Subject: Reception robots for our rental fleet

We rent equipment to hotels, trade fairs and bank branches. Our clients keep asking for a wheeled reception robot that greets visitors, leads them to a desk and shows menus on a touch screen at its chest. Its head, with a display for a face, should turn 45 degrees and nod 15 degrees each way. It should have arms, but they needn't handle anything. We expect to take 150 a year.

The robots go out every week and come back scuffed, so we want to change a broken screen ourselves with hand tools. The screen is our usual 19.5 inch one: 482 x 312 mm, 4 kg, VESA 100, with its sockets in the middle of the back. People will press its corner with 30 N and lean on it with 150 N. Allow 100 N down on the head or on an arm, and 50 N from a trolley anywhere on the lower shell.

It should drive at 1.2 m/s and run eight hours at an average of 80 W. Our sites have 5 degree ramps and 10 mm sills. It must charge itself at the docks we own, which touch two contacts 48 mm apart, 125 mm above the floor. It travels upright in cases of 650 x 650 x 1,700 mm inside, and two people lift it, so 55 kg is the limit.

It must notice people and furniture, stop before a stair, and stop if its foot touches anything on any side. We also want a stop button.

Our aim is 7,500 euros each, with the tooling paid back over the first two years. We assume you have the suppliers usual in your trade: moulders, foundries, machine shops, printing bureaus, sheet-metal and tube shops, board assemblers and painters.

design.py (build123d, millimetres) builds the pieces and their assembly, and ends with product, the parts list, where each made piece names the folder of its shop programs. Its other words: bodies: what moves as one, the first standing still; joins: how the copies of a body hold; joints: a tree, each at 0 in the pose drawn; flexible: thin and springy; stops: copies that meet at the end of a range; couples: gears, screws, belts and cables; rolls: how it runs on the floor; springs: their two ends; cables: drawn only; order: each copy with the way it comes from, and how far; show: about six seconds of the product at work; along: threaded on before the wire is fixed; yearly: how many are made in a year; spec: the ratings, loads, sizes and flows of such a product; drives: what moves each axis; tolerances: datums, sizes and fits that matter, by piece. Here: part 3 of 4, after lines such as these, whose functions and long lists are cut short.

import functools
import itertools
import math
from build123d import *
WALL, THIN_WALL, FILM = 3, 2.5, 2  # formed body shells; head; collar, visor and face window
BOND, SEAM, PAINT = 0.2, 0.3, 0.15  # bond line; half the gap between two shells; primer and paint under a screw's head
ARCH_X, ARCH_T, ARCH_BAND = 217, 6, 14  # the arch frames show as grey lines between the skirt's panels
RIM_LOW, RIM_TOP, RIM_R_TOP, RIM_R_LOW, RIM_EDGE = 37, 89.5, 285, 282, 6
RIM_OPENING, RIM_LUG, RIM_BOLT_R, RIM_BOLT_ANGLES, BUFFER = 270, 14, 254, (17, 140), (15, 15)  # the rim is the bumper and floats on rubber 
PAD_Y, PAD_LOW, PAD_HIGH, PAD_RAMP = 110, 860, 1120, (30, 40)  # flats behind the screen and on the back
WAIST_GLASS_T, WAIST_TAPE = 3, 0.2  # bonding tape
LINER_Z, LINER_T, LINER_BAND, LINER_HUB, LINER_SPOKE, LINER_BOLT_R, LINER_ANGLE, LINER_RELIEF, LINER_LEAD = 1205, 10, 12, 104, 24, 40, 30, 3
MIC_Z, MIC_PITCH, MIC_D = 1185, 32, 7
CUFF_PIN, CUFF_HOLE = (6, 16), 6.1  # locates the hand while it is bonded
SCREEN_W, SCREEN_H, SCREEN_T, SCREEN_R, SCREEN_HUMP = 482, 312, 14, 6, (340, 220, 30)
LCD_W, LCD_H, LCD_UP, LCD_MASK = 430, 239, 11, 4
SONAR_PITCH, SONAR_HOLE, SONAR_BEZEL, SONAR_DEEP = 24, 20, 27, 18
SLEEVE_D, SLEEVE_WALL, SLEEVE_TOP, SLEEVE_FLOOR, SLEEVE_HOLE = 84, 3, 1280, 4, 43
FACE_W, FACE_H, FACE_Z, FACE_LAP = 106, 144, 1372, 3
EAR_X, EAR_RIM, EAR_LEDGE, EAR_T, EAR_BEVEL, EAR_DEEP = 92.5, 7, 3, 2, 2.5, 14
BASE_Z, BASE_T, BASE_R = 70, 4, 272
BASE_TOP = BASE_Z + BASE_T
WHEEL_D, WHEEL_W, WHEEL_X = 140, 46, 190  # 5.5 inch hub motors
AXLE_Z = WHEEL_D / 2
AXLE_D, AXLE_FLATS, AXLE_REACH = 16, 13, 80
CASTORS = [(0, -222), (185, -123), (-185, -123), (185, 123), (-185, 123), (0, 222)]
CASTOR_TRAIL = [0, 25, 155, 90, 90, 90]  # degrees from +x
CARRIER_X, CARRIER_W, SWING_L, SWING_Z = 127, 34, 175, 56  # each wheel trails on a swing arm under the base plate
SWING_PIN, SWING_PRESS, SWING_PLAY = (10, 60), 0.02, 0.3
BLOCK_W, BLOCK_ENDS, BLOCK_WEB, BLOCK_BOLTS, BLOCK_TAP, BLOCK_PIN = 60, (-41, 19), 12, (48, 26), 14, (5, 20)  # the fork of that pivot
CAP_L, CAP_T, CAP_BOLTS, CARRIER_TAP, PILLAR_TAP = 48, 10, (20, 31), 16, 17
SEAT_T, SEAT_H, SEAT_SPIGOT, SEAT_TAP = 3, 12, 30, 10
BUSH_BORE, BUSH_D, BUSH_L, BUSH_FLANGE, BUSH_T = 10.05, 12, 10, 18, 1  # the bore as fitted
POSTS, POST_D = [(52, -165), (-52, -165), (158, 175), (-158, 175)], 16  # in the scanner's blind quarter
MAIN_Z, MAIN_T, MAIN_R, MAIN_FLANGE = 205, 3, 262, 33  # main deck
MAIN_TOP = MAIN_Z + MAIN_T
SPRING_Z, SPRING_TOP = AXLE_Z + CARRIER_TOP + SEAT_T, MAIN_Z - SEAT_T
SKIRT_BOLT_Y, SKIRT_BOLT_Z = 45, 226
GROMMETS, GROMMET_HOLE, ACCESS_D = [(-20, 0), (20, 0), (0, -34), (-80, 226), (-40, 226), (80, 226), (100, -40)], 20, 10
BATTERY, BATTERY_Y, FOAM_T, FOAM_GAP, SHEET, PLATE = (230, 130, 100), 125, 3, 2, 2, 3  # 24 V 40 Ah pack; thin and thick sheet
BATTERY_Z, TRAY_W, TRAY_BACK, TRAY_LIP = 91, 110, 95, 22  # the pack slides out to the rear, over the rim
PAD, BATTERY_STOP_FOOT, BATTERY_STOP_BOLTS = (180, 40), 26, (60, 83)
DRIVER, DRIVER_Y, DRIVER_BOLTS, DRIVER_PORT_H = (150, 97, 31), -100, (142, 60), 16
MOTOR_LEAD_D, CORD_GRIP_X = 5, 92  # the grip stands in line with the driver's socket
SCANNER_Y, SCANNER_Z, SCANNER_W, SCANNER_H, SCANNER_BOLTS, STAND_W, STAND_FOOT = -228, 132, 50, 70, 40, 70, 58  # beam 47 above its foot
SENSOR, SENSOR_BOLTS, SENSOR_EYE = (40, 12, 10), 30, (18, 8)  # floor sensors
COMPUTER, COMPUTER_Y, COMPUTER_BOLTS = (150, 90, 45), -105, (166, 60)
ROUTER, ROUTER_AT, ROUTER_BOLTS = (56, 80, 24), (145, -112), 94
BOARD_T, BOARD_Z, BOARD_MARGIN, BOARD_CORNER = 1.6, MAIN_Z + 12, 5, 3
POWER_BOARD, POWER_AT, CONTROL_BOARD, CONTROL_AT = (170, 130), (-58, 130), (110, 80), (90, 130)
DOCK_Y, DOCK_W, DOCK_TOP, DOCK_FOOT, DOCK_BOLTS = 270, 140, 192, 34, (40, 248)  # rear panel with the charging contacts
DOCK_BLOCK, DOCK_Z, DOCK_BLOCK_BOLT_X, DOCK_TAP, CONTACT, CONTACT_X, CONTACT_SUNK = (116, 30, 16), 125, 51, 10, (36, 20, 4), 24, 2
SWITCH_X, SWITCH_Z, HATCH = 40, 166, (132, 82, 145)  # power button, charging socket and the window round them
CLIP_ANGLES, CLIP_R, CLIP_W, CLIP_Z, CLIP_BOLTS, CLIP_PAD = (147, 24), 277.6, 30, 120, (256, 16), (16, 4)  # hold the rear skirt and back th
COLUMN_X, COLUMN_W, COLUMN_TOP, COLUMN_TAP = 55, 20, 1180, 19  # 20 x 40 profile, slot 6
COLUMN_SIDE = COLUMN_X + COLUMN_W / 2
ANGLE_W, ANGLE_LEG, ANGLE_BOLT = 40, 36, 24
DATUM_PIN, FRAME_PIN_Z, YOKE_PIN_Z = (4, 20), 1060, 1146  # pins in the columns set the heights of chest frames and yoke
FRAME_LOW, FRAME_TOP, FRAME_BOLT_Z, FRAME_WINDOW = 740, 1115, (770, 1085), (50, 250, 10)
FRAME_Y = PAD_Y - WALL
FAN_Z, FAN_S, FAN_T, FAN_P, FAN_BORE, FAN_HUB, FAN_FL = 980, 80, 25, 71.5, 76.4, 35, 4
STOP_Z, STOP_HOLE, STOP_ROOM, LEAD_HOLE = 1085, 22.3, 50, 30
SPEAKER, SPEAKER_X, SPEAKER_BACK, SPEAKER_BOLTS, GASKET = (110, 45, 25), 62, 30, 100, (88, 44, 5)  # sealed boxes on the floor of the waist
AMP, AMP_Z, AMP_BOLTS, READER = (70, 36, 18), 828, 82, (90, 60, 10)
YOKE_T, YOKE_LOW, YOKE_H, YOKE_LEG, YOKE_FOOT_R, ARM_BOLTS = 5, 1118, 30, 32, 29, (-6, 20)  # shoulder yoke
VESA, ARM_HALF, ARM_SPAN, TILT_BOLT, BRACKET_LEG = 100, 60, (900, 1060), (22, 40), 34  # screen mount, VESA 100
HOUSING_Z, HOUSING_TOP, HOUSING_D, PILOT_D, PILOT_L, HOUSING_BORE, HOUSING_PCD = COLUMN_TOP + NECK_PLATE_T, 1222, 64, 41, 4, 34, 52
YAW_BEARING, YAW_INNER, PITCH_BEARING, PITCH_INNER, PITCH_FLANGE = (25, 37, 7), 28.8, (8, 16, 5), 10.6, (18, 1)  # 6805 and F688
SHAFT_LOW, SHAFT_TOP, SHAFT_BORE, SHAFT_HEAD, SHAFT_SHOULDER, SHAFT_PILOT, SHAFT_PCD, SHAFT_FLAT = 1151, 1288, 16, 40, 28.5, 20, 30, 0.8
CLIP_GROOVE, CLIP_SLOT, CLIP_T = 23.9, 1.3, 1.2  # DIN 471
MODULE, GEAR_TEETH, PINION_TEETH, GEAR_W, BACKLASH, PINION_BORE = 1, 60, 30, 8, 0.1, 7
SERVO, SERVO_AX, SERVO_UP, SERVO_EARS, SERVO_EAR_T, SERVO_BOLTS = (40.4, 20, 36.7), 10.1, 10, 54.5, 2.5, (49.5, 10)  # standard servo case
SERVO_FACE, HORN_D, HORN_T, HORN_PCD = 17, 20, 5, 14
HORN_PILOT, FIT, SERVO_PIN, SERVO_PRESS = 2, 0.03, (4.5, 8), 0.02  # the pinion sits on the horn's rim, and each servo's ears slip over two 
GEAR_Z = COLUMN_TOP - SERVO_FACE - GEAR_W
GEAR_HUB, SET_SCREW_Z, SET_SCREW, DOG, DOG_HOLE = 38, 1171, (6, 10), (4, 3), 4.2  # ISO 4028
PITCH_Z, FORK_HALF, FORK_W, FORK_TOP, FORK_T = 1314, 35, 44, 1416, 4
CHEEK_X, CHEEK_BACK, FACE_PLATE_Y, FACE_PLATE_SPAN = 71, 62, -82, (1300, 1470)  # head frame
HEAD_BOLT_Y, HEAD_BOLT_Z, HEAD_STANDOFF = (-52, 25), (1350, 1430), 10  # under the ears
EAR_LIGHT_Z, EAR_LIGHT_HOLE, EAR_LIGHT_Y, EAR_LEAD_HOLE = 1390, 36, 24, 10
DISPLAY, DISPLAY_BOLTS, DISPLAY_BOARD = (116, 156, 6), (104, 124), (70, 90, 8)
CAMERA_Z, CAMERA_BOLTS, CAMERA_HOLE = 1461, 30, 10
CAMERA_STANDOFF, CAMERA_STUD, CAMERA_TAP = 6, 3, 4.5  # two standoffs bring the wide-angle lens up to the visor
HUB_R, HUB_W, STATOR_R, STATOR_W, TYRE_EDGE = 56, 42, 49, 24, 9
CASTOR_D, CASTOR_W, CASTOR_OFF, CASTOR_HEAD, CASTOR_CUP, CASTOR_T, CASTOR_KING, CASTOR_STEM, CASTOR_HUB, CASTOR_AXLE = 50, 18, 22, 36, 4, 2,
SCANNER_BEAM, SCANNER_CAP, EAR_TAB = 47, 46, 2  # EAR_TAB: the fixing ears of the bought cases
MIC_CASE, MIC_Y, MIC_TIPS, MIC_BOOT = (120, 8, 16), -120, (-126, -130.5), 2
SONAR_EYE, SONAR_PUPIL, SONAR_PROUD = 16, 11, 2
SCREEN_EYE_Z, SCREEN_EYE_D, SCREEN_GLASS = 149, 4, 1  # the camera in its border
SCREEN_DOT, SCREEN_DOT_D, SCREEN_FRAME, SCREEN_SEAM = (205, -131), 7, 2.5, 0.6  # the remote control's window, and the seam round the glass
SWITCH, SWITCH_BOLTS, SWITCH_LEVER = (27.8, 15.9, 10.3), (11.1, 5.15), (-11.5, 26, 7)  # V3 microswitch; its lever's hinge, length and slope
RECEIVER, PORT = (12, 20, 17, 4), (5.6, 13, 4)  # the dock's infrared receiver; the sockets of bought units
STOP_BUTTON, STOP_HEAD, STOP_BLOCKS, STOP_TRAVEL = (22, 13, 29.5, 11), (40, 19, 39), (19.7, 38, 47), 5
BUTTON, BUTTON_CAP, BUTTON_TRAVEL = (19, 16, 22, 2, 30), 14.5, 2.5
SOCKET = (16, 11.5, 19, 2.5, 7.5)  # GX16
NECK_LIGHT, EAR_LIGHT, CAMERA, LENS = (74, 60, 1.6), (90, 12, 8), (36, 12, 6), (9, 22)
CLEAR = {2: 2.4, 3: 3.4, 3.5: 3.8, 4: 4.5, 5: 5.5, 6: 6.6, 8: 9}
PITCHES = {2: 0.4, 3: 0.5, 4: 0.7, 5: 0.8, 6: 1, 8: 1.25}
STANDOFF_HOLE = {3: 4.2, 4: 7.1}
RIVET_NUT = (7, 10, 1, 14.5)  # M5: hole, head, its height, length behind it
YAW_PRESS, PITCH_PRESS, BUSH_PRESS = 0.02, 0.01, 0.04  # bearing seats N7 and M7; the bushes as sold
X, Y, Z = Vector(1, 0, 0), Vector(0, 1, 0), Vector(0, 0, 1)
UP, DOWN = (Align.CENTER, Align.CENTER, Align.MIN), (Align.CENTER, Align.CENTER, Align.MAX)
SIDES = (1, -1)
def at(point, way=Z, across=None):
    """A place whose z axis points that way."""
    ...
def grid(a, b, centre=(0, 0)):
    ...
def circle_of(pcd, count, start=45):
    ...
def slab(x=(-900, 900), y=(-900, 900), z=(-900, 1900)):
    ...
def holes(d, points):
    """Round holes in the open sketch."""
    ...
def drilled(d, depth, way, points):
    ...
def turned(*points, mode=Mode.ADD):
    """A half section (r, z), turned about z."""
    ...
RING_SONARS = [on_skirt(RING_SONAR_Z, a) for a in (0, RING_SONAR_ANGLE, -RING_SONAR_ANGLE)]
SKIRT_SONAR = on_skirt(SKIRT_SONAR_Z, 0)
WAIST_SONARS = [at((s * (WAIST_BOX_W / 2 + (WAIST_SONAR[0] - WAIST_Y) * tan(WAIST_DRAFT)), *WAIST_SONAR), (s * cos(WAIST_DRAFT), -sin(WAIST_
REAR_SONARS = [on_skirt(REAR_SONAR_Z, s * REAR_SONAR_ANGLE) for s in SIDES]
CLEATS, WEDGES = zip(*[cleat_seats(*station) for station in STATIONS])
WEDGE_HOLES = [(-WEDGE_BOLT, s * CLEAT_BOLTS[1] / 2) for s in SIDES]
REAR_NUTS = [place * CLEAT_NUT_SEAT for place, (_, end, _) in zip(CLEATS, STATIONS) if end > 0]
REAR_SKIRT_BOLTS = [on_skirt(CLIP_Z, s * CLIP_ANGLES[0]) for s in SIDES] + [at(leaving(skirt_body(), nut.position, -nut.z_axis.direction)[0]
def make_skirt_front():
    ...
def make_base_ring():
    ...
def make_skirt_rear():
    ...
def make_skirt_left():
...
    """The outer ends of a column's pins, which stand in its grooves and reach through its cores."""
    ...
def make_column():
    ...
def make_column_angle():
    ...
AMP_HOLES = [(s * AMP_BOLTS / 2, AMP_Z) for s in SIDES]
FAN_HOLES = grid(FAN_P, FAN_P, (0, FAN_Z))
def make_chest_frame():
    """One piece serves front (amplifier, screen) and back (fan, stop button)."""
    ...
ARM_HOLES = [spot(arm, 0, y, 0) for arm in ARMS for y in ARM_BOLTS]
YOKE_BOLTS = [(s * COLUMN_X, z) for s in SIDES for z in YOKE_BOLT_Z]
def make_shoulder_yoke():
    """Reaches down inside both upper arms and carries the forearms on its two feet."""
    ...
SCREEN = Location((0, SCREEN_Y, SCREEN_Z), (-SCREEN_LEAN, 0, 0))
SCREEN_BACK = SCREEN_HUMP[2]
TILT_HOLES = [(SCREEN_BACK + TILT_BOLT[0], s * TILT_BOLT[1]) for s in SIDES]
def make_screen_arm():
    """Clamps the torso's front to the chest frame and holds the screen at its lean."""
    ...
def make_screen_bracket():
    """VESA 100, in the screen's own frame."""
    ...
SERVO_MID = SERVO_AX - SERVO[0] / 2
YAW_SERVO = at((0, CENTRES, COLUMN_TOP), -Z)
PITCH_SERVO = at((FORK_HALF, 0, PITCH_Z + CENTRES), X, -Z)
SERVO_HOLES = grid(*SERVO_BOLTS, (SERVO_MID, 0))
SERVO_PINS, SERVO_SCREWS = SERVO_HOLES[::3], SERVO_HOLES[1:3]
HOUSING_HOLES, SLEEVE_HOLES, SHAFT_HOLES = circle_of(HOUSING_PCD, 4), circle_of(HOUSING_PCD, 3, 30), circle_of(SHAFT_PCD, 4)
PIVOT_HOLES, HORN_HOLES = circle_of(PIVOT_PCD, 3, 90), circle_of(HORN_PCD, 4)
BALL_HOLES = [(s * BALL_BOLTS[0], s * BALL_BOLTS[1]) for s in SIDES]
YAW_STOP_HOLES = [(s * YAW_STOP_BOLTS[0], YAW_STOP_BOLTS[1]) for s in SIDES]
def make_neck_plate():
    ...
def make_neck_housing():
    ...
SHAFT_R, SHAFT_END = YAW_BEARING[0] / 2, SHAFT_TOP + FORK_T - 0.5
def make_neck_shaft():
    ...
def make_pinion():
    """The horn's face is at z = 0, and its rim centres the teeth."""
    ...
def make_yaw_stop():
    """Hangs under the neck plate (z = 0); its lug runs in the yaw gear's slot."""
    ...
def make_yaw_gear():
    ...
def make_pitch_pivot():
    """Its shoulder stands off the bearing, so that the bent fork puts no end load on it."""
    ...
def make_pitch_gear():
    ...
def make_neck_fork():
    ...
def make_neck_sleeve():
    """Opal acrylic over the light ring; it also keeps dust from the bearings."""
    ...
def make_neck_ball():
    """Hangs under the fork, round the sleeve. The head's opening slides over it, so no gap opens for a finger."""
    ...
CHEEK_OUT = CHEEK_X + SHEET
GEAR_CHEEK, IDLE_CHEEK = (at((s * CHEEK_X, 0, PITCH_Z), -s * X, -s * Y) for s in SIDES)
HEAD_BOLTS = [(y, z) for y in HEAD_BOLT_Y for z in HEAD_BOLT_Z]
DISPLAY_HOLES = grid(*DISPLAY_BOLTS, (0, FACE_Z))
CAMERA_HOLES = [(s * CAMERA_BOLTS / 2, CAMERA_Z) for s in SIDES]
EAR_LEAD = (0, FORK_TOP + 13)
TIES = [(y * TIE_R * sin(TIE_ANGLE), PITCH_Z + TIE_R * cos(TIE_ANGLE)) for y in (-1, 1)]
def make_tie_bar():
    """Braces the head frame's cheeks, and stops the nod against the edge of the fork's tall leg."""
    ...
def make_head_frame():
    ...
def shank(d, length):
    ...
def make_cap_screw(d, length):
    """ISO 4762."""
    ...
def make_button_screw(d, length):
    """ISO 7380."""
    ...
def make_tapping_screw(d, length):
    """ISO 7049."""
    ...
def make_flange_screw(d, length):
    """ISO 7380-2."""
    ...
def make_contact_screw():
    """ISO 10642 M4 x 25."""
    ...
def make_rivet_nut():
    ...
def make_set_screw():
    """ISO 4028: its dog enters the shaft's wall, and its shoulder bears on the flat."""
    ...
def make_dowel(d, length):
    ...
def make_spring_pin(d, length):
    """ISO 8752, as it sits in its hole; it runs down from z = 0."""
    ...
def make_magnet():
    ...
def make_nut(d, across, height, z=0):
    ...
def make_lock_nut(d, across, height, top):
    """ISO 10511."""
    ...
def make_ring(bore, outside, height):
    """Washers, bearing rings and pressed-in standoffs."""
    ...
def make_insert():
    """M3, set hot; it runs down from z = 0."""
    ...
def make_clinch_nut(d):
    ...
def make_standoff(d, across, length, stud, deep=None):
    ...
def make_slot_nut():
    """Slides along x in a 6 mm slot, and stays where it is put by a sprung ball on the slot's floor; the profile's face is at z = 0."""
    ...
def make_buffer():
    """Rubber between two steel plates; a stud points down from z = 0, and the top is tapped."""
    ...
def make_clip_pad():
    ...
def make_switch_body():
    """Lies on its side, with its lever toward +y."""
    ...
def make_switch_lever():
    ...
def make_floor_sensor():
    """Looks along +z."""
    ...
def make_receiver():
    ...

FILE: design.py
def make_cord_grip():
    """Holds the fixed end of a hub motor's lead, which flexes with the suspension."""
    with BuildPart() as grip:
        case((16, 16, 1.5), 2)
        Box(8, 4, DRIVER_PORT_H, align=UP)
        with Locations(at((0, 0, DRIVER_PORT_H), X)):
            Cylinder(MOTOR_LEAD_D / 2 + 1.5, 8)
            Cylinder(MOTOR_LEAD_D / 2, 8, mode=Mode.SUBTRACT)
    return grip.part


def make_bush():
    r = (BUSH_D + BUSH_PRESS) / 2
    with BuildPart() as bush:
        turned((BUSH_BORE / 2, BUSH_T), (BUSH_FLANGE / 2, BUSH_T), (BUSH_FLANGE / 2, 0), (r, 0), (r, BUSH_T - BUSH_L + 0.8), (r - 0.5, BUSH_T - BUSH_L), (BUSH_BORE / 2, BUSH_T - BUSH_L))
    return bush.part


def make_grommet(d, t):
    """Snaps into a hole in sheet; its four fingers carry the barb."""
    bore, hole, flange, barb, long = d / 2 - 1.2, d / 2, d / 2 + 1.5, 0.4, t + 5
    with BuildPart() as grommet:
        turned((bore, 1.5), (flange, 1.5), (flange, 0), (hole, 0), (hole, -t), (hole + barb, -t), (hole - barb, -long), (bore, -long))
        with Locations((0, 0, -1)):
            Box(2 * flange, 2, long, align=DOWN, mode=Mode.SUBTRACT)
            Box(2, 2 * flange, long, align=DOWN, mode=Mode.SUBTRACT)
    return grommet.part


def make_circlip():
    inner, lug, back, gap = CLIP_GROOVE / 2, 4.4, 3, 4.2
    with BuildPart() as ring:
        with BuildSketch():
            with Locations((0, 0.2 * back)):
                Circle(inner + 0.8 * back)
            Rectangle(gap + 8, 2 * inner, align=(Align.CENTER, Align.MAX))
            Circle(inner + lug, mode=Mode.INTERSECT)
            Circle(inner, mode=Mode.SUBTRACT)
            Rectangle(gap, 2 * inner, align=(Align.CENTER, Align.MAX), mode=Mode.SUBTRACT)
            holes(2, [(s * gap, -inner - 1.8) for s in SIDES])
        extrude(amount=CLIP_T)
    return ring.part


def make_flanged_ring():
    """The outer ring of an F688; the flange's outer face is at z = 0."""
    r, (flange, t) = PITCH_INNER / 2 + 0.1, PITCH_FLANGE
    with BuildPart() as ring:
        turned((r, 0), (flange / 2, 0), (flange / 2, t), (PITCH_BEARING[1] / 2, t), (PITCH_BEARING[1] / 2, PITCH_BEARING[2]), (r, PITCH_BEARING[2]))
    return ring.part


def make_hub_stator():
    """Axle and windings of a hub motor; z points away from the robot, and the lead leaves through the axle."""
    with BuildPart() as stator:
        turned((0, -AXLE_REACH), (AXLE_D / 2, -AXLE_REACH), (AXLE_D / 2, -STATOR_W / 2), (STATOR_R, -STATOR_W / 2), (STATOR_R, STATOR_W / 2), (AXLE_D / 2, STATOR_W / 2), (AXLE_D / 2, HUB_W / 2 - 3), (0, HUB_W / 2 - 3))
        add([slab(y=(s * AXLE_FLATS / 2, s * AXLE_D), z=(-AXLE_REACH, -WHEEL_W / 2 - 3)) for s in SIDES], mode=Mode.SUBTRACT)
    return stator.part


def make_hub_rotor():
    r, w, room = AXLE_D / 2 + 0.05, HUB_W / 2, STATOR_W / 2 + 0.5
    with BuildPart() as rotor:
        turned((r, -w), (HUB_R, -w), (HUB_R, w), (0, w), (0, w - 2.5), (r, w - 2.5), (r, room), (STATOR_R + 0.6, room), (STATOR_R + 0.6, -room), (r, -room))
        for s in SIDES:
            turned((22, s * w), (26, s * (w - 5)), (HUB_R - 12, s * (w - 5)), (HUB_R - 8, s * w), mode=Mode.SUBTRACT)
    return rotor.part


def make_hub_tyre():
    with BuildPart() as tyre:
        Cylinder(WHEEL_D / 2, WHEEL_W)
        fillet(tyre.edges().filter_by(GeomType.CIRCLE), TYRE_EDGE)
        Cylinder(HUB_R, WHEEL_W, mode=Mode.SUBTRACT)
    return tyre.part


CASTOR_WHEEL = Location((CASTOR_OFF, 0, CASTOR_D / 2 - BASE_Z), (90, 0, 0))


def make_castor_head():
    neck = -CASTOR_CUP - CASTOR_T - 0.4
    with BuildPart() as head:
        turned((0, 0), (CASTOR_HEAD / 2 - 2, 0), (CASTOR_HEAD / 2, -2), (CASTOR_HEAD / 2, -CASTOR_CUP), (CASTOR_KING / 2, -CASTOR_CUP), (CASTOR_KING / 2, neck), (CASTOR_KING / 2 + 2.5, neck), (CASTOR_KING / 2 + 2.5, neck - 2), (0, neck - 2))
        add(shank(*CASTOR_STEM).mirror(Plane.XY))
    return head.part


@functools.cache
def make_castor_fork():
    top, axle, nose, root = -CASTOR_CUP - 0.2, CASTOR_WHEEL.position.Z, 1.3 * CASTOR_AXLE, 0.35 * CASTOR_HEAD
    with BuildPart() as fork:
        with BuildSketch(Plane.XZ):
            Polygon((-root, top), (-root, top - CASTOR_T), (CASTOR_OFF - 0.8 * nose, axle - 0.6 * nose), (CASTOR_OFF + 0.9 * nose, axle + 0.4 * nose), (root, top), align=None)
            with Locations((CASTOR_OFF, axle)):
                Circle(nose)
        extrude(amount=CASTOR_HUB / 2 + CASTOR_T, both=True)
        with Locations(CASTOR_WHEEL):
            Cylinder(0.85 * CASTOR_AXLE, CASTOR_HUB + 2 * CASTOR_T + 5)
        add(slab(y=(-CASTOR_HUB / 2, CASTOR_HUB / 2)), mode=Mode.SUBTRACT)
        with Locations(CASTOR_WHEEL):
            Cylinder(CASTOR_AXLE / 2, CASTOR_HUB)
        turned((CASTOR_KING / 2 + 0.1, top), (CASTOR_HEAD / 2, top), (CASTOR_HEAD / 2, top - CASTOR_T), (CASTOR_KING / 2 + 0.1, top - CASTOR_T))
    return fork.part


@functools.cache
def make_castor_wheel():
    with BuildPart() as wheel:
        Cylinder(CASTOR_D / 2, CASTOR_W)
        fillet(wheel.edges().filter_by(GeomType.CIRCLE), 0.2 * CASTOR_W)
        Cylinder(0.37 * CASTOR_D, CASTOR_W, mode=Mode.SUBTRACT)
        Cylinder(0.37 * CASTOR_D, CASTOR_W / 2)
        Cylinder(1.15 * CASTOR_AXLE, CASTOR_HUB - 0.4)
        Cylinder(CASTOR_AXLE / 2 + 0.1, CASTOR_HUB, mode=Mode.SUBTRACT)
    return wheel.part


def case(size, corner, bolts=(), d=4):
    """A bought unit's case, on a foot plate that reaches past its bolts."""
    with BuildSketch() as plan:
        RectangleRounded(*size[:2], corner)
    extrude(plan.sketch, size[2])
    if bolts:
        with BuildSketch() as foot:
            RectangleRounded(*(max(size[i], 2 * max(p[i] for p in bolts) + 2.5 * d) for i in (0, 1)), corner)
            holes(CLEAR[d], bolts)
        extrude(foot.sketch, EAR_TAB)


def fins(size, count):
    with Locations((0, 0, size[2])):
        with GridLocations((size[0] - 16) / count, 0, count, 1):
            Box((size[0] - 16) / count - 2, size[1], 6, align=DOWN, mode=Mode.SUBTRACT)


def ports(way, points):
    """Sockets in a unit's face, which looks that way."""
    with Locations(*[at(p, way) for p in points]):
        Box(*PORT, align=DOWN, mode=Mode.SUBTRACT)


COMPUTER_PORTS = {"reader": -35, "amplifier": -28, "power": -42, "scanner": -2, "screen": 6, "face": 13, "camera": 20, "microphones": 27, "control": 41}
DRIVER_PORTS, SCREEN_PORTS = {"stop": -30, "power": -20, "CAN": 20}, {"power": -6, "data": 6}
COMPUTER_PORT_H = 30


def make_battery():
    with BuildPart() as battery:
        case(BATTERY, 6)
        fillet(battery.faces().filter_by(Axis.Z).edges(), 3)
    return battery.part


def make_motor_driver():
    size = (DRIVER[0] - 18, *DRIVER[1:])
    with BuildPart() as driver:
        case(size, 3, grid(*DRIVER_BOLTS))
        fins(size, 14)
        ports(Y, [(x, size[1] / 2, DRIVER_PORT_H) for x in DRIVER_PORTS.values()])
        for s in SIDES:
            ports(s * X, [(s * size[0] / 2, 0, DRIVER_PORT_H)])
    return driver.part


def make_computer():
    with BuildPart() as computer:
        case(COMPUTER, 5, grid(*COMPUTER_BOLTS))
        fins(COMPUTER, 16)
        ports(Y, [(x, COMPUTER[1] / 2, COMPUTER_PORT_H) for x in COMPUTER_PORTS.values()])
    return computer.part


def make_router():
    with BuildPart() as router:
        case(ROUTER, 5, [(0, s * ROUTER_BOLTS / 2) for s in SIDES])
    return router.part


def make_amplifier():
    with BuildPart() as amplifier:
        case(AMP, 2, [(s * AMP_BOLTS / 2, 0) for s in SIDES], 3)
    return amplifier.part


def make_card_reader():
    with BuildPart() as reader:
        case(READER, 4)
    return reader.part


def make_scanner():
    low = SCANNER_BEAM - 11
    with BuildPart() as scanner:
        case((SCANNER_W, SCANNER_W, low), 4)
        turned((0, low), (SCANNER_CAP / 2 - 3, low), (SCANNER_CAP / 2, SCANNER_H - 10), (SCANNER_CAP / 2, SCANNER_H - 2), (SCANNER_CAP / 2 - 2, SCANNER_H), (0, SCANNER_H))
        drilled(3, 6, Z, [(*p, 0) for p in grid(SCANNER_BOLTS, SCANNER_BOLTS)])
    return scanner.part


SONAR_EYES = [Pos(s * SONAR_PITCH / 2, 0) for s in SIDES]


@functools.cache
def make_sonar():
    with BuildPart() as sonar:
        with Locations(*SONAR_EYES):
            Cylinder(SONAR_BEZEL / 2, SONAR_PROUD, align=UP)
            Cylinder((SONAR_HOLE - BOND) / 2, SONAR_DEEP, align=DOWN)
        with BuildSketch(Plane.XY.offset(SONAR_PROUD)):
            with Locations(*SONAR_EYES):
                Circle(SONAR_EYE / 2)
                Circle(SONAR_PUPIL / 2, mode=Mode.SUBTRACT)
        extrude(amount=-4, mode=Mode.SUBTRACT)
    return sonar.part


@functools.cache
def make_sonar_cans():
    """The rims of its sender and receiver."""
    with BuildPart() as cans:
        with BuildSketch(Plane.XY.offset(SONAR_PROUD)):
            with Locations(*SONAR_EYES):
                Circle(SONAR_EYE / 2)
                Circle(SONAR_PUPIL / 2, mode=Mode.SUBTRACT)
        extrude(amount=-4)
    return cans.part


def make_microphones():
    with BuildPart() as array:
        with Locations((0, MIC_Y + MIC_BOOT, 0)):
            Box(*MIC_CASE, align=(Align.CENTER, Align.MIN, Align.CENTER))
    return array.part


def make_microphone_boots():
    """Seal each microphone to its hole, and keep the shell's shaking from the case."""
    with BuildPart() as boots:
        with Locations((0, MIC_Y, 0)):
            Box(MIC_CASE[0], MIC_BOOT, MIC_CASE[2], align=(Align.CENTER, Align.MIN, Align.CENTER))
        for x, tip in zip(MICS, MIC_TIPS + MIC_TIPS[::-1]):
            with Locations(at((x, MIC_Y, 0), -Y)):
                Cylinder((MIC_D - BOND) / 2, MIC_Y - tip, align=UP)
            drilled(2, MIC_Y + MIC_BOOT - tip, Y, [(x, tip, 0)])
    return boots.part


def lcd_area(grow=0):
    with BuildSketch() as sketch:
        with Locations((0, LCD_UP)):
            Rectangle(LCD_W + 2 * grow, LCD_H + 2 * grow)
    return Plane.XZ * sketch.sketch

def screen_mask():
    with BuildPart() as mask:
        extrude(lcd_area(LCD_MASK), 2 * SCREEN_GLASS, dir=Y)
        with Locations(at((0, 0, SCREEN_EYE_Z), Y)):
            Cylinder(SCREEN_EYE_D / 2, SCREEN_GLASS, align=UP)
    return mask.part


def make_screen_case():
    """Its glass is at y = 0."""
    with BuildPart() as screen:
        with BuildSketch(Plane.XZ):
            RectangleRounded(SCREEN_W, SCREEN_H, SCREEN_R)
        extrude(amount=-SCREEN_T)
        fillet(screen.faces().filter_by(Axis.Y).edges(), 1.5)
        with BuildSketch(Plane.XZ.offset(-SCREEN_T)):
            RectangleRounded(*SCREEN_HUMP[:2], 30)
        extrude(amount=SCREEN_T - SCREEN_BACK)
        chamfer(screen.faces().sort_by(Axis.Y)[-1].edges(), 12)
        add(screen_mask(), mode=Mode.SUBTRACT)
        with BuildSketch(Plane.XZ):
            for inset, mode in ((SCREEN_FRAME, Mode.ADD), (SCREEN_FRAME + SCREEN_SEAM, Mode.SUBTRACT)):
                RectangleRounded(SCREEN_W - 2 * inset, SCREEN_H - 2 * inset, SCREEN_R - inset, mode=mode)
            with Locations(SCREEN_DOT):
                Circle(SCREEN_DOT_D / 2)
        extrude(amount=-SCREEN_GLASS, mode=Mode.SUBTRACT)
        ports(Y, [(x, SCREEN_BACK, 0) for x in SCREEN_PORTS.values()])
        drilled(4, 10, -Y, [(x, SCREEN_BACK, z) for x, z in grid(VESA, VESA)])  # VESA 100
    return screen.part


def make_screen_mask():
    with BuildPart() as mask:
        add(screen_mask())
        extrude(lcd_area(1), SCREEN_GLASS, dir=Y, mode=Mode.SUBTRACT)
    return mask.part


def make_screen_panel():
    with BuildPart() as panel:
        extrude(lcd_area(), SCREEN_GLASS, dir=Y)
    return panel.part


def make_face_panel():
    with BuildPart() as panel:
        with Locations((0, 0, DISPLAY[2])):
            Box(FACE_W, FACE_H, 0.8, align=DOWN)
    return panel.part


def make_face_display():
    with BuildPart() as display:
        case(DISPLAY, 3)
        Box(*DISPLAY_BOARD, align=DOWN)
        add(make_face_panel(), mode=Mode.SUBTRACT)
        drilled(3, 4.6, Z, [(*p, 0) for p in grid(*DISPLAY_BOLTS)])
    return display.part


def make_camera():
    with BuildPart() as camera:
        case(CAMERA, 1.5)
        Cylinder(LENS[0] / 2, LENS[1], align=UP)
        drilled(2, CAMERA[2], Z, [(s * CAMERA_BOLTS / 2, 0, 0) for s in SIDES])
    return camera.part


def make_ear_light():
    with BuildPart() as bar:
        case(EAR_LIGHT, 2)
    return bar.part


def make_servo_case():
    """The ears' mounting face is at z = 0, the output shaft on z."""
    with BuildPart() as servo:
        with Locations((SERVO_MID, 0, SERVO_UP)):
            Box(*SERVO, align=DOWN)
        fillet(servo.edges().filter_by(Axis.Z), 1.5)
        with BuildSketch():
            with Locations((SERVO_MID, 0)):
                RectangleRounded(SERVO_EARS + 2, SERVO[1] - 1, 2)
            holes(CLEAR[4], SERVO_HOLES)
        extrude(amount=SERVO_EAR_T)
        drilled(6.1, 6, -Z, [(0, 0, SERVO_UP)])
    return servo.part


def make_servo_horn():
    low = SERVO_FACE - HORN_T
    with BuildPart() as horn:
        turned((0, SERVO_UP - 5.9), (3, SERVO_UP - 5.9), (3, low), (HORN_D / 2, low), (HORN_D / 2, SERVO_FACE), (0, SERVO_FACE))
        drilled(3, HORN_T, Z, [(*p, low) for p in HORN_HOLES])
    return horn.part


@functools.cache
def make_speaker():
    """A sealed box with an oval cone. Its two bosses end at z = 0, and the sound goes to +z."""
    with BuildPart() as speaker:
        with BuildSketch(Plane.XY.offset(-FOAM_GAP)):
            RectangleRounded(*SPEAKER[:2], 4)
        extrude(amount=-SPEAKER[2])
        with BuildSketch(Plane.XY.offset(-FOAM_GAP)):
            SlotOverall(GASKET[0] - 3 * GASKET[2], GASKET[1] - 3 * GASKET[2])
        extrude(amount=-6, taper=45, mode=Mode.SUBTRACT)
        with Locations(*SPEAKER_HOLES):
            Cylinder(4, FOAM_GAP, align=DOWN)
        drilled(3, 7, -Z, [(*p, 0) for p in SPEAKER_HOLES])
    return speaker.part


def make_fan_frame():
    """Air flows toward -z; the leads leave at -y."""
    with BuildPart() as frame:
        with BuildSketch(Plane.XY, Plane.XY.offset(FAN_T - FAN_FL)):
            RectangleRounded(FAN_S, FAN_S, 3.5)
            holes(4.3, grid(FAN_P, FAN_P))
        extrude(amount=FAN_FL)
        Cylinder(FAN_S / 2 - 0.2, FAN_T, align=UP)
        with Locations(*grid(FAN_P, FAN_P)):
            Cylinder(3.8, FAN_T, align=UP)
            Cylinder(4.3 / 2, FAN_T, align=UP, mode=Mode.SUBTRACT)
        Cylinder(FAN_BORE / 2, FAN_T, align=UP, mode=Mode.SUBTRACT)
        with BuildSketch():
            Circle(FAN_HUB / 2)
            Rectangle(FAN_BORE + 1, 4)
            Rectangle(4, FAN_BORE + 1)
        extrude(amount=3)
    return frame.part


def make_fan_rotor():
    low, high = 3.4, FAN_T - 0.5
    with BuildPart() as rotor:
        with PolarLocations((FAN_HUB + FAN_BORE) / 4 - 2, 7):
            with Locations((0, 0, (low + high) / 2)):
                Box((FAN_BORE - FAN_HUB) / 2, 20, 1.2, rotation=(50, 0, 0))
        with Locations((0, 0, low)):
            Cylinder(FAN_HUB / 2, high - low, align=UP)
    return rotor.part


def make_stop_body():
    d, long, collar, high = STOP_BUTTON
    with BuildPart() as body:
        turned((0, -long), (d / 2, -long), (d / 2, 0), (collar / 2, 0), (collar / 2, high), (9.1, high), (9.1, high - STOP_TRAVEL - 1), (0, high - STOP_TRAVEL - 1))
    return body.part


def make_stop_head():
    d, high, top = STOP_HEAD
    with BuildPart() as head:
        with Locations((0, 0, top)):
            Cylinder(d / 2, high, align=DOWN)
            fillet(head.edges().sort_by(Axis.Z)[-1], high / 2)
            Cylinder(9, top - STOP_BUTTON[3] + 1, align=DOWN)
    return head.part


def make_stop_contacts():
    _, long, collar, _ = STOP_BUTTON
    with BuildPart() as contacts:
        with Locations((0, 0, -long)):
            Box(collar, collar, 6, align=DOWN)
            Box(*STOP_BLOCKS[:2], STOP_BLOCKS[2] - long, align=DOWN)
    return contacts.part


def make_stop_nut():
    with BuildPart() as nut:
        turned((STOP_BUTTON[0] / 2, -WALL), (14.5, -WALL), (14.5, -WALL - 6), (STOP_BUTTON[0] / 2, -WALL - 6))
    return nut.part


def make_button_body():
    d, long, head, high, deep = BUTTON
    r, floor = BUTTON_CAP / 2 + 0.1, high - 2.5 - BUTTON_TRAVEL
    with BuildPart() as body:
        turned((0, -deep), (d / 2 - 1, -deep), (d / 2 - 1, -long), (d / 2, -long), (d / 2, 0), (head / 2, 0), (head / 2, high - 0.8), (head / 2 - 0.8, high), (r, high), (r, floor), (0, floor))
        with Locations(*[(x, 0, -deep) for x in (-4.75, 0, 4.75)]):
            Box(0.5, 2.8, 7, align=DOWN)
    return body.part


def make_button_cap():
    with BuildPart() as cap:
        with Locations((0, 0, BUTTON[3] - 2.5)):
            Cylinder(BUTTON_CAP / 2, 2.8, align=UP)
    return cap.part


def make_socket():
    d, front, flange, t, back = SOCKET
    with BuildPart() as socket:
        turned((0, -back), (d / 2, -back), (d / 2, -t), (flange / 2, -t), (flange / 2, 0), (d / 2, 0), (d / 2, front), (6.6, front), (6.6, 1), (0, 1))
        with Locations(*[(*p, front - 2) for p in circle_of(7.6, 3, 30)]):
            Cylinder(1, front + back + 2.5, align=DOWN)
    return socket.part


# ================================================================ where the pieces sit
def on(points, z, way=Z):
    return [at((*p, z), way) for p in points]


FRONT, BACK = Location(), Rot(0, 0, 180)
WHEELS = [at((s * WHEEL_X, 0, AXLE_Z), s * X) for s in SIDES]
CAP_Z, BUFFER_Z = AXLE_Z - AXLE_FLATS / 2 - CAP_T, RIM_LOW + WALL + BUFFER[1]
SPRING_SEATS = on(CARRIERS, SPRING_Z - SEAT_T) + on(CARRIERS, MAIN_Z, -Z)
FLOOR_SENSORS = [place * SENSOR_SEAT for place in on(AHEAD, MAIN_Z)] + on(ASTERN, BASE_TOP + SENSOR[2], -Z)
SENSOR_HEADS = [place * Pos(0, 0, SENSOR[2]) for place in FLOOR_SENSORS[:2]] + on(ASTERN, BASE_TOP + SENSOR[2])
BATTERY_PADS = [Pos(0, BATTERY_Y, BATTERY_Z + BATTERY[2] + FOAM_GAP - FOAM_T), at((0, BATTERY_Y + BATTERY[1] / 2 + FOAM_GAP, BATTERY_Z + 2.5 * SHEET + PAD[1] / 2), -Y)]
BATTERY_STOP_SEATS = [(x, BATTERY_Y + y) for x, y in BATTERY_STOP_HOLES]
SWING_AXES = [(*p, SWING_Z) for p in PIVOTS]
SWIVELS = [Location((*p, BASE_Z), (0, 0, trail)) for p, trail in zip(CASTORS, CASTOR_TRAIL)]
DOCK, POWER_BUTTON, CHARGE_SOCKET = at((0, DOCK_Y, DOCK_Z), Y), at((-SWITCH_X, DOCK_Y, SWITCH_Z), Y), at((SWITCH_X, DOCK_Y - SHEET, SWITCH_Z), Y)
RECEIVER_SEAT = at((0, DOCK_Y, SWITCH_Z), Y)
CONTACT_FACE = DOCK_BLOCK[2] - CONTACT_SUNK + CONTACT[2]
ARCHES = [at((x, 0, 0), X) for x in (ARCH_X, -ARCH_X - ARCH_T)]
SONARS = [place * Pos(0, 0, BOND) for place in (*RING_SONARS, SKIRT_SONAR, *WAIST_SONARS, *REAR_SONARS)]
ANGLE_SEATS = [at((s * COLUMN_SIDE, y * COLUMN_W / 2, MAIN_TOP + ANGLE_BOLT), s * X, Z) for s in SIDES for y in SIDES]
FRAME_SEATS = [at((s * COLUMN_SIDE, y * COLUMN_W / 2, z), s * X, Z) for s in SIDES for y in SIDES for z in FRAME_BOLT_Z]
YOKE_SEATS = [at((x, -COLUMN_W, z), -Y, Z) for x, z in YOKE_BOLTS]
FRAME_IN = FRAME_Y - PLATE
SPEAKER_SEATS = [place * Pos(0, 0, -WALL) for place in WAIST_FLOORS]
AMP_SEAT, FAN_SEAT, STOP_SEAT = at((0, -FRAME_IN, AMP_Z), Y), at((0, FRAME_IN, FAN_Z), -Y), at((0, PAD_Y, STOP_Z), Y)
READER_SEAT = WAIST_FACE * Pos(0, 0, -WALL) * Rot(0, 180, 0)
BEARING_Z = (HOUSING_Z - PILOT_L, HOUSING_TOP - YAW_BEARING[2])
PITCH_SEATS = [at((s * (FORK_HALF + PITCH_FLANGE[1]), 0, PITCH_Z), -s * X) for s in SIDES]
SERVOS = [YAW_SERVO, PITCH_SERVO]
HORNS = [YAW_SERVO, PITCH_SERVO * Rot(0, 0, 90)]
DISPLAY_SEAT, CAMERA_SEAT = at((0, FACE_PLATE_Y, FACE_Z), -Y), at((0, FACE_PLATE_Y - CAMERA_STANDOFF, CAMERA_Z), -Y)
HEAD_SCREWS = [at((s * (head_flat(y - math.copysign(3, y)) + PAINT), y, z), s * X) for s in SIDES for y, z in HEAD_BOLTS]

if __name__ == "__main__":
    assembly = Compound(children=[
        Pos(0, 0, BASE_Z) * make_base_plate(),  # Base plate-1
        *[place * make_castor_head() for place in SWIVELS],  # Castor head
        *[place * make_castor_fork() for place in SWIVELS],  # Castor fork
        *[place * CASTOR_WHEEL * make_castor_wheel() for place in SWIVELS],  # Castor wheel
        *[place * make_lock_nut(8, 13, 6.8, 9.2) for place in on(CASTORS, BASE_TOP)],  # Castor nut
        *[place * make_standoff(4, 7, BASE_Z - BUFFER_Z, 6, 10.5) for place in on(RIM_BOLTS, BASE_Z, -Z)],  # Rim standoff
        *[place * make_buffer() for place in on(RIM_BOLTS, BUFFER_Z, -Z)],  # Rim buffer
        *[place * make_switch_body() for place in BUMPERS],  # Bumper switch
        *[place * make_switch_lever() for place in BUMPERS],  # Bumper lever
        *[Pos(p + Z * SWITCH[2] / 2) * make_cap_screw(3, 16) for p in BUMPER_HOLES],  # Switch screw
        *[Pos(p) * make_pivot_block() for p in SWING_AXES],  # Pivot block
        *[place * make_spring_pin(*BLOCK_PIN) for place in on(BLOCK_PIN_HOLES, BASE_TOP)],  # Block pin
        *[place * make_cap_screw(5, 16) for place in on(BLOCK_HOLES, BASE_TOP)],  # Pivot block screw
        *[at(p, X) * Pos(0, 0, -SWING_PIN[1] / 2) * make_dowel(*SWING_PIN) for p in SWING_AXES],  # Swing pin
        *[Pos(p) * make_wheel_carrier() for p in SWING_AXES],  # Wheel carrier
        *[at(p, s * X) * Pos(0, 0, CARRIER_W / 2) * make_bush() for p in SWING_AXES for s in SIDES],  # Swing bush
        *[place * make_spring() for place in on(CARRIERS, SPRING_Z)],  # Spring
        *[place * make_spring_seat() for place in SPRING_SEATS],  # Spring seat
        *[place * Pos(0, 0, SEAT_H) * make_cap_screw(5, 20) for place in SPRING_SEATS],  # Seat screw
        *[place * make_hub_stator() for place in WHEELS],  # Hub motor stator
        *[place * make_hub_rotor() for place in WHEELS],  # Hub motor rotor
        *[place * make_hub_tyre() for place in WHEELS],  # Hub motor tyre
        *[place * make_axle_cap() for place in on(CARRIERS, CAP_Z)],  # Axle cap
        *[place * make_cap_screw(6, 25) for centre in CARRIERS for place in on(grid(*CAP_BOLTS, centre), CAP_Z, -Z)],  # Axle screw
        *[Pos(s * COLUMN_X, 0, BASE_TOP) * make_column() for s in SIDES],  # Column
        *[place * make_cap_screw(5, 20) for place in on(COLUMN_BOLTS, BASE_Z, -Z)],  # Column screw
        *[place * make_deck_post() for place in on(POSTS, BASE_TOP)],  # Deck post
        *[place * make_cap_screw(6, 16) for place in on(POSTS, BASE_Z, -Z)],  # Post screw
        Pos(0, DRIVER_Y, BASE_TOP) * make_motor_driver(),  # Motor driver-1
        *[place * make_cap_screw(4, 6) for place in on(DRIVER_HOLES, BASE_TOP + EAR_TAB)],  # Driver screw
        *[Pos(s * CORD_GRIP_X, DRIVER_Y, BASE_TOP) * make_cord_grip() for s in SIDES],  # Cord grip
        Pos(0, SCANNER_Y, BASE_TOP) * make_scanner_stand(),  # Scanner stand-1
        Pos(0, SCANNER_Y, SCANNER_Z) * make_scanner(),  # Laser scanner-1
        *[place * make_cap_screw(3, 6) for place in on(grid(SCANNER_BOLTS, SCANNER_BOLTS, (0, SCANNER_Y)), SCANNER_Z - SHEET, -Z)],  # Scanner screw
        *[place * make_cap_screw(4, 6) for place in on(STAND_HOLES, BASE_TOP + SHEET)],  # Stand screw
        Pos(0, BATTERY_Y, BASE_TOP) * make_battery_tray(),  # Battery tray-1
        *[place * make_clinch_nut(4) for place in on(BATTERY_STOP_SEATS, BATTERY_Z - SHEET, -Z)],  # Tray nut
        *[place * make_battery_pad() for place in BATTERY_PADS],  # Battery pad
        Pos(0, BATTERY_Y, BATTERY_Z) * make_battery(),  # Battery-1
        Pos(0, BATTERY_Y, BASE_TOP + SHEET) * make_battery_strap(),  # Battery strap-1
        *[place * make_cap_screw(4, 8) for place in on(STRAP_HOLES, BASE_TOP + 2 * SHEET)],  # Strap screw
        Pos(0, BATTERY_Y, BATTERY_Z) * make_battery_stop(),  # Battery stop-1
        *[place * make_cap_screw(4, 8) for place in on(BATTERY_STOP_SEATS, BATTERY_Z + SHEET)],  # Battery screw
        *[place * make_sensor_bracket() for place in on(AHEAD, MAIN_Z)],  # Sensor bracket
        *[place * make_cap_screw(3, 6) for place in on(TAB_HOLES, MAIN_TOP)],  # Bracket screw
        *[place * make_floor_sensor() for place in FLOOR_SENSORS],  # Floor sensor
        *[place * Pos(*p) * make_cap_screw(3, 16) for place in SENSOR_HEADS for p in SENSOR_HOLES],  # Sensor screw
        FRONT * make_dock_panel(),  # Dock panel-1
        *[place * make_cap_screw(4, 6) for place in on(DOCK_HOLES, BASE_TOP + SHEET)],  # Dock screw
        DOCK * make_dock_block(),  # Dock block-1
        *[DOCK * at((s * DOCK_BLOCK_BOLT_X, 0, -SHEET), -Z) * make_cap_screw(4, 10) for s in SIDES],  # Block screw
        *[DOCK * Pos(s * CONTACT_X, 0, CONTACT_FACE - CONTACT[2]) * make_dock_contact() for s in SIDES],  # Dock contact
        *[DOCK * Pos(s * CONTACT_X, 0, CONTACT_FACE) * make_contact_screw() for s in SIDES],  # Contact screw
        *[DOCK * at((s * CONTACT_X, 0, 0), -Z) * make_lock_nut(4, 7, 3.2, 5) for s in SIDES],  # Contact nut
        POWER_BUTTON * make_button_body(),  # Power button body-1
        POWER_BUTTON * make_button_cap(),  # Power button cap-1
        POWER_BUTTON * make_nut(19, 22, 3, -SHEET - 3),  # Power button nut-1
        CHARGE_SOCKET * make_socket(),  # Charging socket-1
        CHARGE_SOCKET * make_nut(16, 18, 2, SHEET),  # Charging socket nut-1
        RECEIVER_SEAT * make_receiver(),  # Dock receiver-1
        RECEIVER_SEAT * make_nut(RECEIVER[0], 17, 4, -SHEET - 4),  # Dock receiver nut-1
        *[place * make_skirt_clip() for place in CLIPS],  # Skirt clip
        *[place * at((0, CLIP_R - SHEET, CLIP_Z - BASE_TOP), Y) * make_ring(4, STANDOFF_HOLE[4], 6) for place in CLIPS[:2]],  # Clip standoff
        *[place * at((0, CLIP_R, CLIP_Z - BASE_TOP), -Y) * make_clip_pad() for place in CLIPS[2:]],  # Clip pad
        *[Pos(p + Z * SHEET) * make_cap_screw(4, 6) for p in CLIP_FEET],  # Clip screw
        Pos(0, 0, MAIN_Z) * make_main_deck(),  # Main deck-1
        *[place * make_cap_screw(6, 16) for place in on(POSTS, MAIN_TOP)],  # Deck screw
        *[place * make_grommet(GROMMET_HOLE, MAIN_T) for place in on(GROMMETS, MAIN_TOP)],  # Grommet
        *[place * make_clinch_nut(5) for place in on(ANGLE_HOLES, MAIN_Z, -Z)],  # Angle nut
        *[place * make_clinch_nut(5) for place in on(CARRIERS, MAIN_TOP)],  # Seat nut
        *[place * make_clinch_nut(4) for place in on(CASE_HOLES, MAIN_Z, -Z)],  # Case nut
        *[place * make_ring(3, STANDOFF_HOLE[3], BOARD_Z - MAIN_Z) for place in on(BOARD_HOLES, MAIN_Z)],  # Board standoff
        *[side * Pos(COLUMN_SIDE, 0, MAIN_TOP) * make_column_angle() for side in (FRONT, BACK)],  # Column angle
        *[place * make_cap_screw(5, 10) for place in on(ANGLE_HOLES, MAIN_TOP + PLATE)],  # Angle foot screw
        *[place * Pos(0, 0, PLATE) * make_cap_screw(5, 8) for place in ANGLE_SEATS],  # Angle screw
        *[place * make_slot_nut() for place in ANGLE_SEATS + FRAME_SEATS + YOKE_SEATS],  # Slot nut
        *[place * make_spring_pin(*DATUM_PIN) for s in SIDES for place in datum_pins(s)],  # Datum pin
        Pos(0, COMPUTER_Y, MAIN_TOP) * make_computer(),  # Computer-1
        Pos(*ROUTER_AT, MAIN_TOP) * make_router(),  # Router-1
        *[place * make_cap_screw(4, 8) for place in on(CASE_HOLES, MAIN_TOP + EAR_TAB)],  # Case screw
        Pos(*POWER_AT, BOARD_Z) * make_power_board(),  # Power board-1
        Pos(*CONTROL_AT, BOARD_Z) * make_control_board(),  # Control board-1
        *[place * make_cap_screw(3, 6) for place in on(BOARD_HOLES, BOARD_Z + BOARD_T)],  # Board screw
        FRONT * make_skirt_front(),  # Skirt front-1
        FRONT * make_base_ring(),  # Base ring-1
        FRONT * make_skirt_left(),  # Skirt left-1
        FRONT * make_skirt_right(),  # Skirt right-1
        FRONT * make_skirt_rear(),  # Skirt rear-1
        FRONT * make_slot_window(),  # Slot window-1
        *[place * make_arch_frame() for place in ARCHES],  # Arch frame
        *[place * make_skirt_cleat() for place in CLEATS],  # Skirt cleat
        *[place * make_skirt_wedge() for place in WEDGES],  # Skirt wedge
        *[place * at((*p, -ARCH_T - SHEET), -Z) * make_tapping_screw(3.5, 16) for place in WEDGES for p in WEDGE_HOLES],  # Cleat screw
        *[place * make_clinch_nut(4) for place in REAR_NUTS],  # Cleat nut
        *[side * make_hip_strip() for side in (FRONT, BACK)],  # Hip strip
        *[at((s * (ARCH_X - MAIN_T), y * SKIRT_BOLT_Y, SKIRT_BOLT_Z), -s * X) * make_cap_screw(5, 10) for s in SIDES for y in SIDES],  # Arch screw
        *[place * Pos(0, 0, PAINT) * make_button_screw(4, 10) for place in REAR_SKIRT_BOLTS],  # Skirt screw
        *[place * make_sonar() for place in SONARS],  # Sonar
        *[place * make_sonar_cans() for place in SONARS],  # Sonar cans
        FRONT * make_rim(),  # Rim-1
        *[place * make_button_screw(4, 6) for place in on(RIM_BOLTS, RIM_LOW - PAINT, -Z)],  # Rim screw
        FRONT * make_waist_collar(),  # Waist collar-1
        FRONT * make_rear_collar(),  # Rear collar-1
        *[side * make_chest_frame() for side in (FRONT, BACK)],  # Chest frame
        *[place * Pos(0, 0, PLATE) * make_cap_screw(5, 8) for place in FRAME_SEATS],  # Frame screw
        *[side * at((x, -FRAME_IN, z), Y) * make_clinch_nut(5) for side in (FRONT, BACK) for x, z in SHELL_BOLTS],  # Frame nut
        *[place * make_speaker() for place in SPEAKER_SEATS],  # Loudspeaker
        *[place * Pos(0, 0, -FOAM_T) * make_speaker_gasket() for place in SPEAKER_SEATS],  # Speaker gasket
        *[place * Pos(*p, PAINT) * make_button_screw(3, 8) for place in WAIST_FLOORS for p in SPEAKER_HOLES],  # Loudspeaker screw
        AMP_SEAT * make_amplifier(),  # Amplifier-1
        *[at((x, EAR_TAB - FRAME_IN, z), Y) * make_cap_screw(3, 5) for x, z in AMP_HOLES],  # Amplifier screw
        FAN_SEAT * make_fan_frame(),  # Fan frame-1
        FAN_SEAT * make_fan_rotor(),  # Fan rotor-1
        *[at((x, FRAME_IN - FAN_T, z), -Y) * make_ring(3.2, 7, 0.5) for x, z in FAN_HOLES],  # Fan washer
        *[at((x, FRAME_IN - FAN_T - 0.5, z), -Y) * make_cap_screw(3, 30) for x, z in FAN_HOLES],  # Fan screw
        FRONT * make_shoulder_yoke(),  # Shoulder yoke-1
        *[place * Pos(0, 0, YOKE_T) * make_cap_screw(5, 10) for place in YOKE_SEATS],  # Yoke screw
        *[place * make_forearm() for place in ARMS],  # Forearm
        *[Pos(p) * make_rivet_nut() for p in ARM_HOLES],  # Arm nut
        *[Pos(p + Z * (RIVET_NUT[2] + YOKE_T)) * make_cap_screw(5, 20) for p in ARM_HOLES],  # Arm screw
        *[place * CUFF * Pos(0, 0, -CUFF_PIN[1] / 2) * make_dowel(*CUFF_PIN) for place in ARMS],  # Wrist pin
        *[place * CUFF * make_hand() for place in ARMS],  # Hand
        FRONT * make_torso_front(),  # Torso front-1
        BACK * make_torso_rear(),  # Torso rear-1
        *[side * make_flank_strip() for side in (FRONT, BACK)],  # Flank strip
        *[side * make_shoulder_strip() for side in (FRONT, BACK)],  # Shoulder strip
        *[place * Pos(0, 0, -WALL - BOND) * make_insert() for place in SEAM_BOLTS],  # Seam insert
        *[place * Pos(0, 0, PAINT) * make_button_screw(3, 8) for place in SEAM_BOLTS],  # Seam screw
        *[at((x, PAD_Y, z), Y) * make_ring(5.3, 10, 1) for x, z in SHELL_BOLTS],  # Torso washer
        *[at((x, PAD_Y + 1, z), Y) * make_button_screw(5, 10) for x, z in SHELL_BOLTS],  # Torso screw
        WAIST_FACE * Pos(0, 0, WAIST_TAPE) * make_waist_glass(),  # Waist glass-1
        READER_SEAT * make_card_reader(),  # Card reader-1
        Pos(0, 0, MIC_Z) * make_microphones(),  # Microphone array-1
        Pos(0, 0, MIC_Z) * make_microphone_boots(),  # Microphone boots-1
        STOP_SEAT * make_stop_body(),  # Stop button body-1
        STOP_SEAT * make_stop_head(),  # Stop button head-1

        STOP_SEAT * make_stop_nut(),  # Stop button nut-1
        STOP_SEAT * make_stop_contacts(),  # Stop button contacts-1
        FRONT * make_screen_arm(),  # Screen arm-1
        *[SCREEN * at((s * (ARM_HALF - PLATE), *p), -s * X) * make_clinch_nut(5) for s in SIDES for p in TILT_HOLES],  # Tilt nut
        *[at((x, -PAD_Y - PLATE, z), -Y) * make_cap_screw(5, 12) for x, z in SHELL_BOLTS],  # Screen arm screw
        SCREEN * make_screen_bracket(),  # Screen bracket-1
        *[SCREEN * at((s * (ARM_HALF + BOND + SHEET), *p), s * X) * make_cap_screw(5, 8) for s in SIDES for p in TILT_HOLES],  # Tilt screw
        *[SCREEN * at((x, SCREEN_BACK + SHEET, z), Y) * make_cap_screw(4, 10) for x, z in grid(VESA, VESA)],  # Screen screw
        SCREEN * make_screen_case(),  # Screen case-1
        SCREEN * make_screen_mask(),  # Screen mask-1
        SCREEN * make_screen_panel(),  # Screen panel-1
        Pos(0, 0, COLUMN_TOP) * make_neck_plate(),  # Neck plate-1
        *[place * make_cap_screw(5, 20) for place in on(COLUMN_BOLTS, HOUSING_Z)],  # Neck plate screw
        Pos(0, 0, COLUMN_TOP) * make_yaw_stop(),  # Yaw stop-1
        *[place * make_cap_screw(5, 12) for place in on(YAW_STOP_HOLES, HOUSING_Z)],  # Yaw stop screw
        Pos(0, 0, HOUSING_Z) * make_neck_housing(),  # Neck housing-1
        *[place * make_cap_screw(4, 12) for place in on(HOUSING_HOLES, COLUMN_TOP, -Z)],  # Housing screw
        *[Pos(0, 0, z) * make_ring(YAW_INNER + 0.2, *YAW_BEARING[1:]) for z in BEARING_Z],  # Yaw bearing outer
        *[Pos(0, 0, z) * make_ring(YAW_BEARING[0], YAW_INNER, YAW_BEARING[2]) for z in BEARING_Z],  # Yaw bearing inner
        FRONT * make_neck_shaft(),  # Neck shaft-1
        Pos(0, 0, GEAR_Z) * make_yaw_gear(),  # Yaw gear-1
        at((SHAFT_R - SHAFT_FLAT - DOG[1] + SET_SCREW[1], 0, SET_SCREW_Z), X) * make_set_screw(),  # Set screw-1
        Pos(0, 0, GEAR_Z - CLIP_T) * make_circlip(),  # Circlip-1
        *[place * make_servo_case() for place in SERVOS],  # Servo case
        *[place * make_servo_horn() for place in HORNS],  # Servo horn
        *[place * Pos(*p, SERVO_EAR_T - SERVO_PIN[1]) * make_dowel(*SERVO_PIN) for place in SERVOS for p in SERVO_PINS],  # Servo pin
        *[place * Pos(*p, SERVO_EAR_T) * make_cap_screw(4, 8) for place in SERVOS for p in SERVO_SCREWS],  # Servo screw
        *[place * Pos(0, 0, SERVO_FACE) * make_pinion() for place in HORNS],  # Pinion
        *[place * Pos(*p, SERVO_FACE + GEAR_W) * make_cap_screw(3, 12) for place in HORNS for p in HORN_HOLES],  # Pinion screw
        FRONT * make_shoulder_deck(),  # Shoulder deck-1
        Pos(0, 0, LINER_Z) * make_deck_liner(),  # Deck liner-1
        *[place * make_standoff(4, 7, LINER_Z - HOUSING_Z, 6, 8) for place in on(LINER_HOLES, HOUSING_Z)],  # Liner standoff
        *[place * make_cap_screw(4, 16) for place in on(LINER_HOLES, LINER_Z + LINER_T)],  # Liner screw
        Pos(0, 0, HOUSING_TOP) * make_neck_sleeve(),  # Neck sleeve-1
        Pos(0, 0, HOUSING_TOP + SLEEVE_FLOOR) * make_ring(NECK_LIGHT[1], NECK_LIGHT[0], NECK_LIGHT[2]),  # Neck light-1
        *[place * make_cap_screw(3, 10) for place in on(SLEEVE_HOLES, HOUSING_TOP + SLEEVE_FLOOR)],  # Sleeve screw
        FRONT * make_neck_fork(),  # Neck fork-1
        *[place * make_cap_screw(4, 10) for place in on(SHAFT_HOLES, SHAFT_TOP + FORK_T)],  # Fork screw
        FRONT * make_neck_ball(),  # Neck ball-1
        *[place * make_tapping_screw(2.9, 9.5) for place in on(BALL_HOLES, SHAFT_TOP + FORK_T)],  # Neck ball screw
        *[place * make_flanged_ring() for place in PITCH_SEATS],  # Pitch bearing outer
        *[place * make_ring(PITCH_BEARING[0], PITCH_INNER, PITCH_BEARING[2]) for place in PITCH_SEATS],  # Pitch bearing inner
        GEAR_CHEEK * make_pitch_gear(),  # Pitch gear-1
        IDLE_CHEEK * make_pitch_pivot(),  # Pitch pivot-1
        FRONT * make_head_frame(),  # Head frame-1
        *[at((s * CHEEK_X, *p), -s * X) * make_clinch_nut(3) for s in SIDES for p in HEAD_BOLTS],  # Cheek nut
        *[at((-CHEEK_X, *p), X) * make_tie_bar() for p in TIES],  # Tie bar
        *[at((s * CHEEK_OUT, *p), s * X) * make_cap_screw(4, 8) for s in SIDES for p in TIES],  # Tie screw
        *[GEAR_CHEEK * at((*p, -SHEET), -Z) * make_cap_screw(4, 8) for p in PIVOT_HOLES],  # Pivot screw
        IDLE_CHEEK * at((0, 0, -SHEET), -Z) * make_flange_screw(5, 10),  # Idle screw-1
        DISPLAY_SEAT * make_face_display(),  # Face display-1
        DISPLAY_SEAT * make_face_panel(),  # Face panel-1
        *[at((x, FACE_PLATE_Y + SHEET, z), Y) * make_cap_screw(3, 6) for x, z in DISPLAY_HOLES],  # Display screw
        CAMERA_SEAT * make_camera(),  # Camera-1
        *[at((x, FACE_PLATE_Y - CAMERA_STANDOFF, z), Y) * make_standoff(2, 4, CAMERA_STANDOFF, CAMERA_STUD, CAMERA_TAP) for x, z in CAMERA_HOLES],  # Camera standoff
        *[at((x, FACE_PLATE_Y + SHEET, z), Y) * make_cap_screw(2, 6) for x, z in CAMERA_HOLES],  # Camera screw
        *[at((s * CHEEK_OUT, 0, EAR_LIGHT_Z), s * X) * make_ear_light() for s in SIDES],  # Ear light
        *[at((s * CHEEK_OUT, *EAR_LEAD), s * X) * make_grommet(EAR_LEAD_HOLE, SHEET) for s in SIDES],  # Ear grommet
        at((0, FACE_PLATE_Y, CAMERA_Z), -Y) * make_grommet(EAR_LEAD_HOLE, SHEET),  # Ear grommet-3
        *[at((s * CHEEK_OUT, *p), s * X) * make_standoff(3, 5.5, HEAD_STANDOFF, 6) for s in SIDES for p in HEAD_BOLTS],  # Head standoff
        FRONT * make_head_front(),  # Head front-1
        FRONT * make_head_rear(),  # Head rear-1
        *[place * make_button_screw(3, 6) for place in HEAD_SCREWS],  # Head screw
        FRONT * make_visor(),  # Visor-1
        FRONT * make_face_window(),  # Face window-1
        *[at((s * p.X, p.Y, p.Z), -s * X) * make_magnet() for s in SIDES for p in MAGNETS],  # Shell magnet
        *[at((s * p.X, p.Y, p.Z), s * X) * make_magnet() for s in SIDES for p in MAGNETS],  # Ear magnet
        FRONT * make_ear_rim_left(),  # Ear rim left-1
        FRONT * make_ear_rim_right(),  # Ear rim right-1
        *[at((x, 0, 0), X) * make_ear_panel() for x in (EAR_X - EAR_T, -EAR_X)],  # Ear panel
    ])


# ================================================================ product
def every(name, last, first=1):
    return [f"{name}-{k}" for k in range(first, last + 1)]


def one(*names, number=1):
    return [f"{name}-{number}" for name in names]


def numbers(vector):
    return [round(v, 3) for v in Vector(vector)]


def made(name, material, finish):
    return {name: {"folder": name.lower().replace(" ", "_"), "material": material, "finish": finish}}


def standard(size, *names):
    return {name: {"bought": size} for name in names}


def unit(title, *parts):
    """A bought unit's parts: name, material, finish, grams and threads."""
    return {name: {"bought": title, "material": material, "finish": finish, "grams": grams, **({"threads": threads} if threads else {})} for name, material, finish, grams, *threads in parts}


def thread(male, d, start, end, pitch=None):
    return {"male": male, "d": d, "pitch": pitch or PITCHES[d], "from": list(start), "to": list(end)}


def taps(d, points, low, high):
    return [thread(False, d, (*p, low), (*p, high)) for p in points]


def joined(how, copies, host):
    return [[copy, host, how] for copy in copies]


def joint(name, kind, parent, point, axis, span=None, **more):
    return {"name": name, "type": kind, "on": parent, "moves": name, "at": numbers(point), "axis": numbers(axis), **({"range": list(span)} if span else {}), **more}


def put(copies, way=Z, travel=40):
    return {"put": copies, "from": numbers(way), "travel": travel}
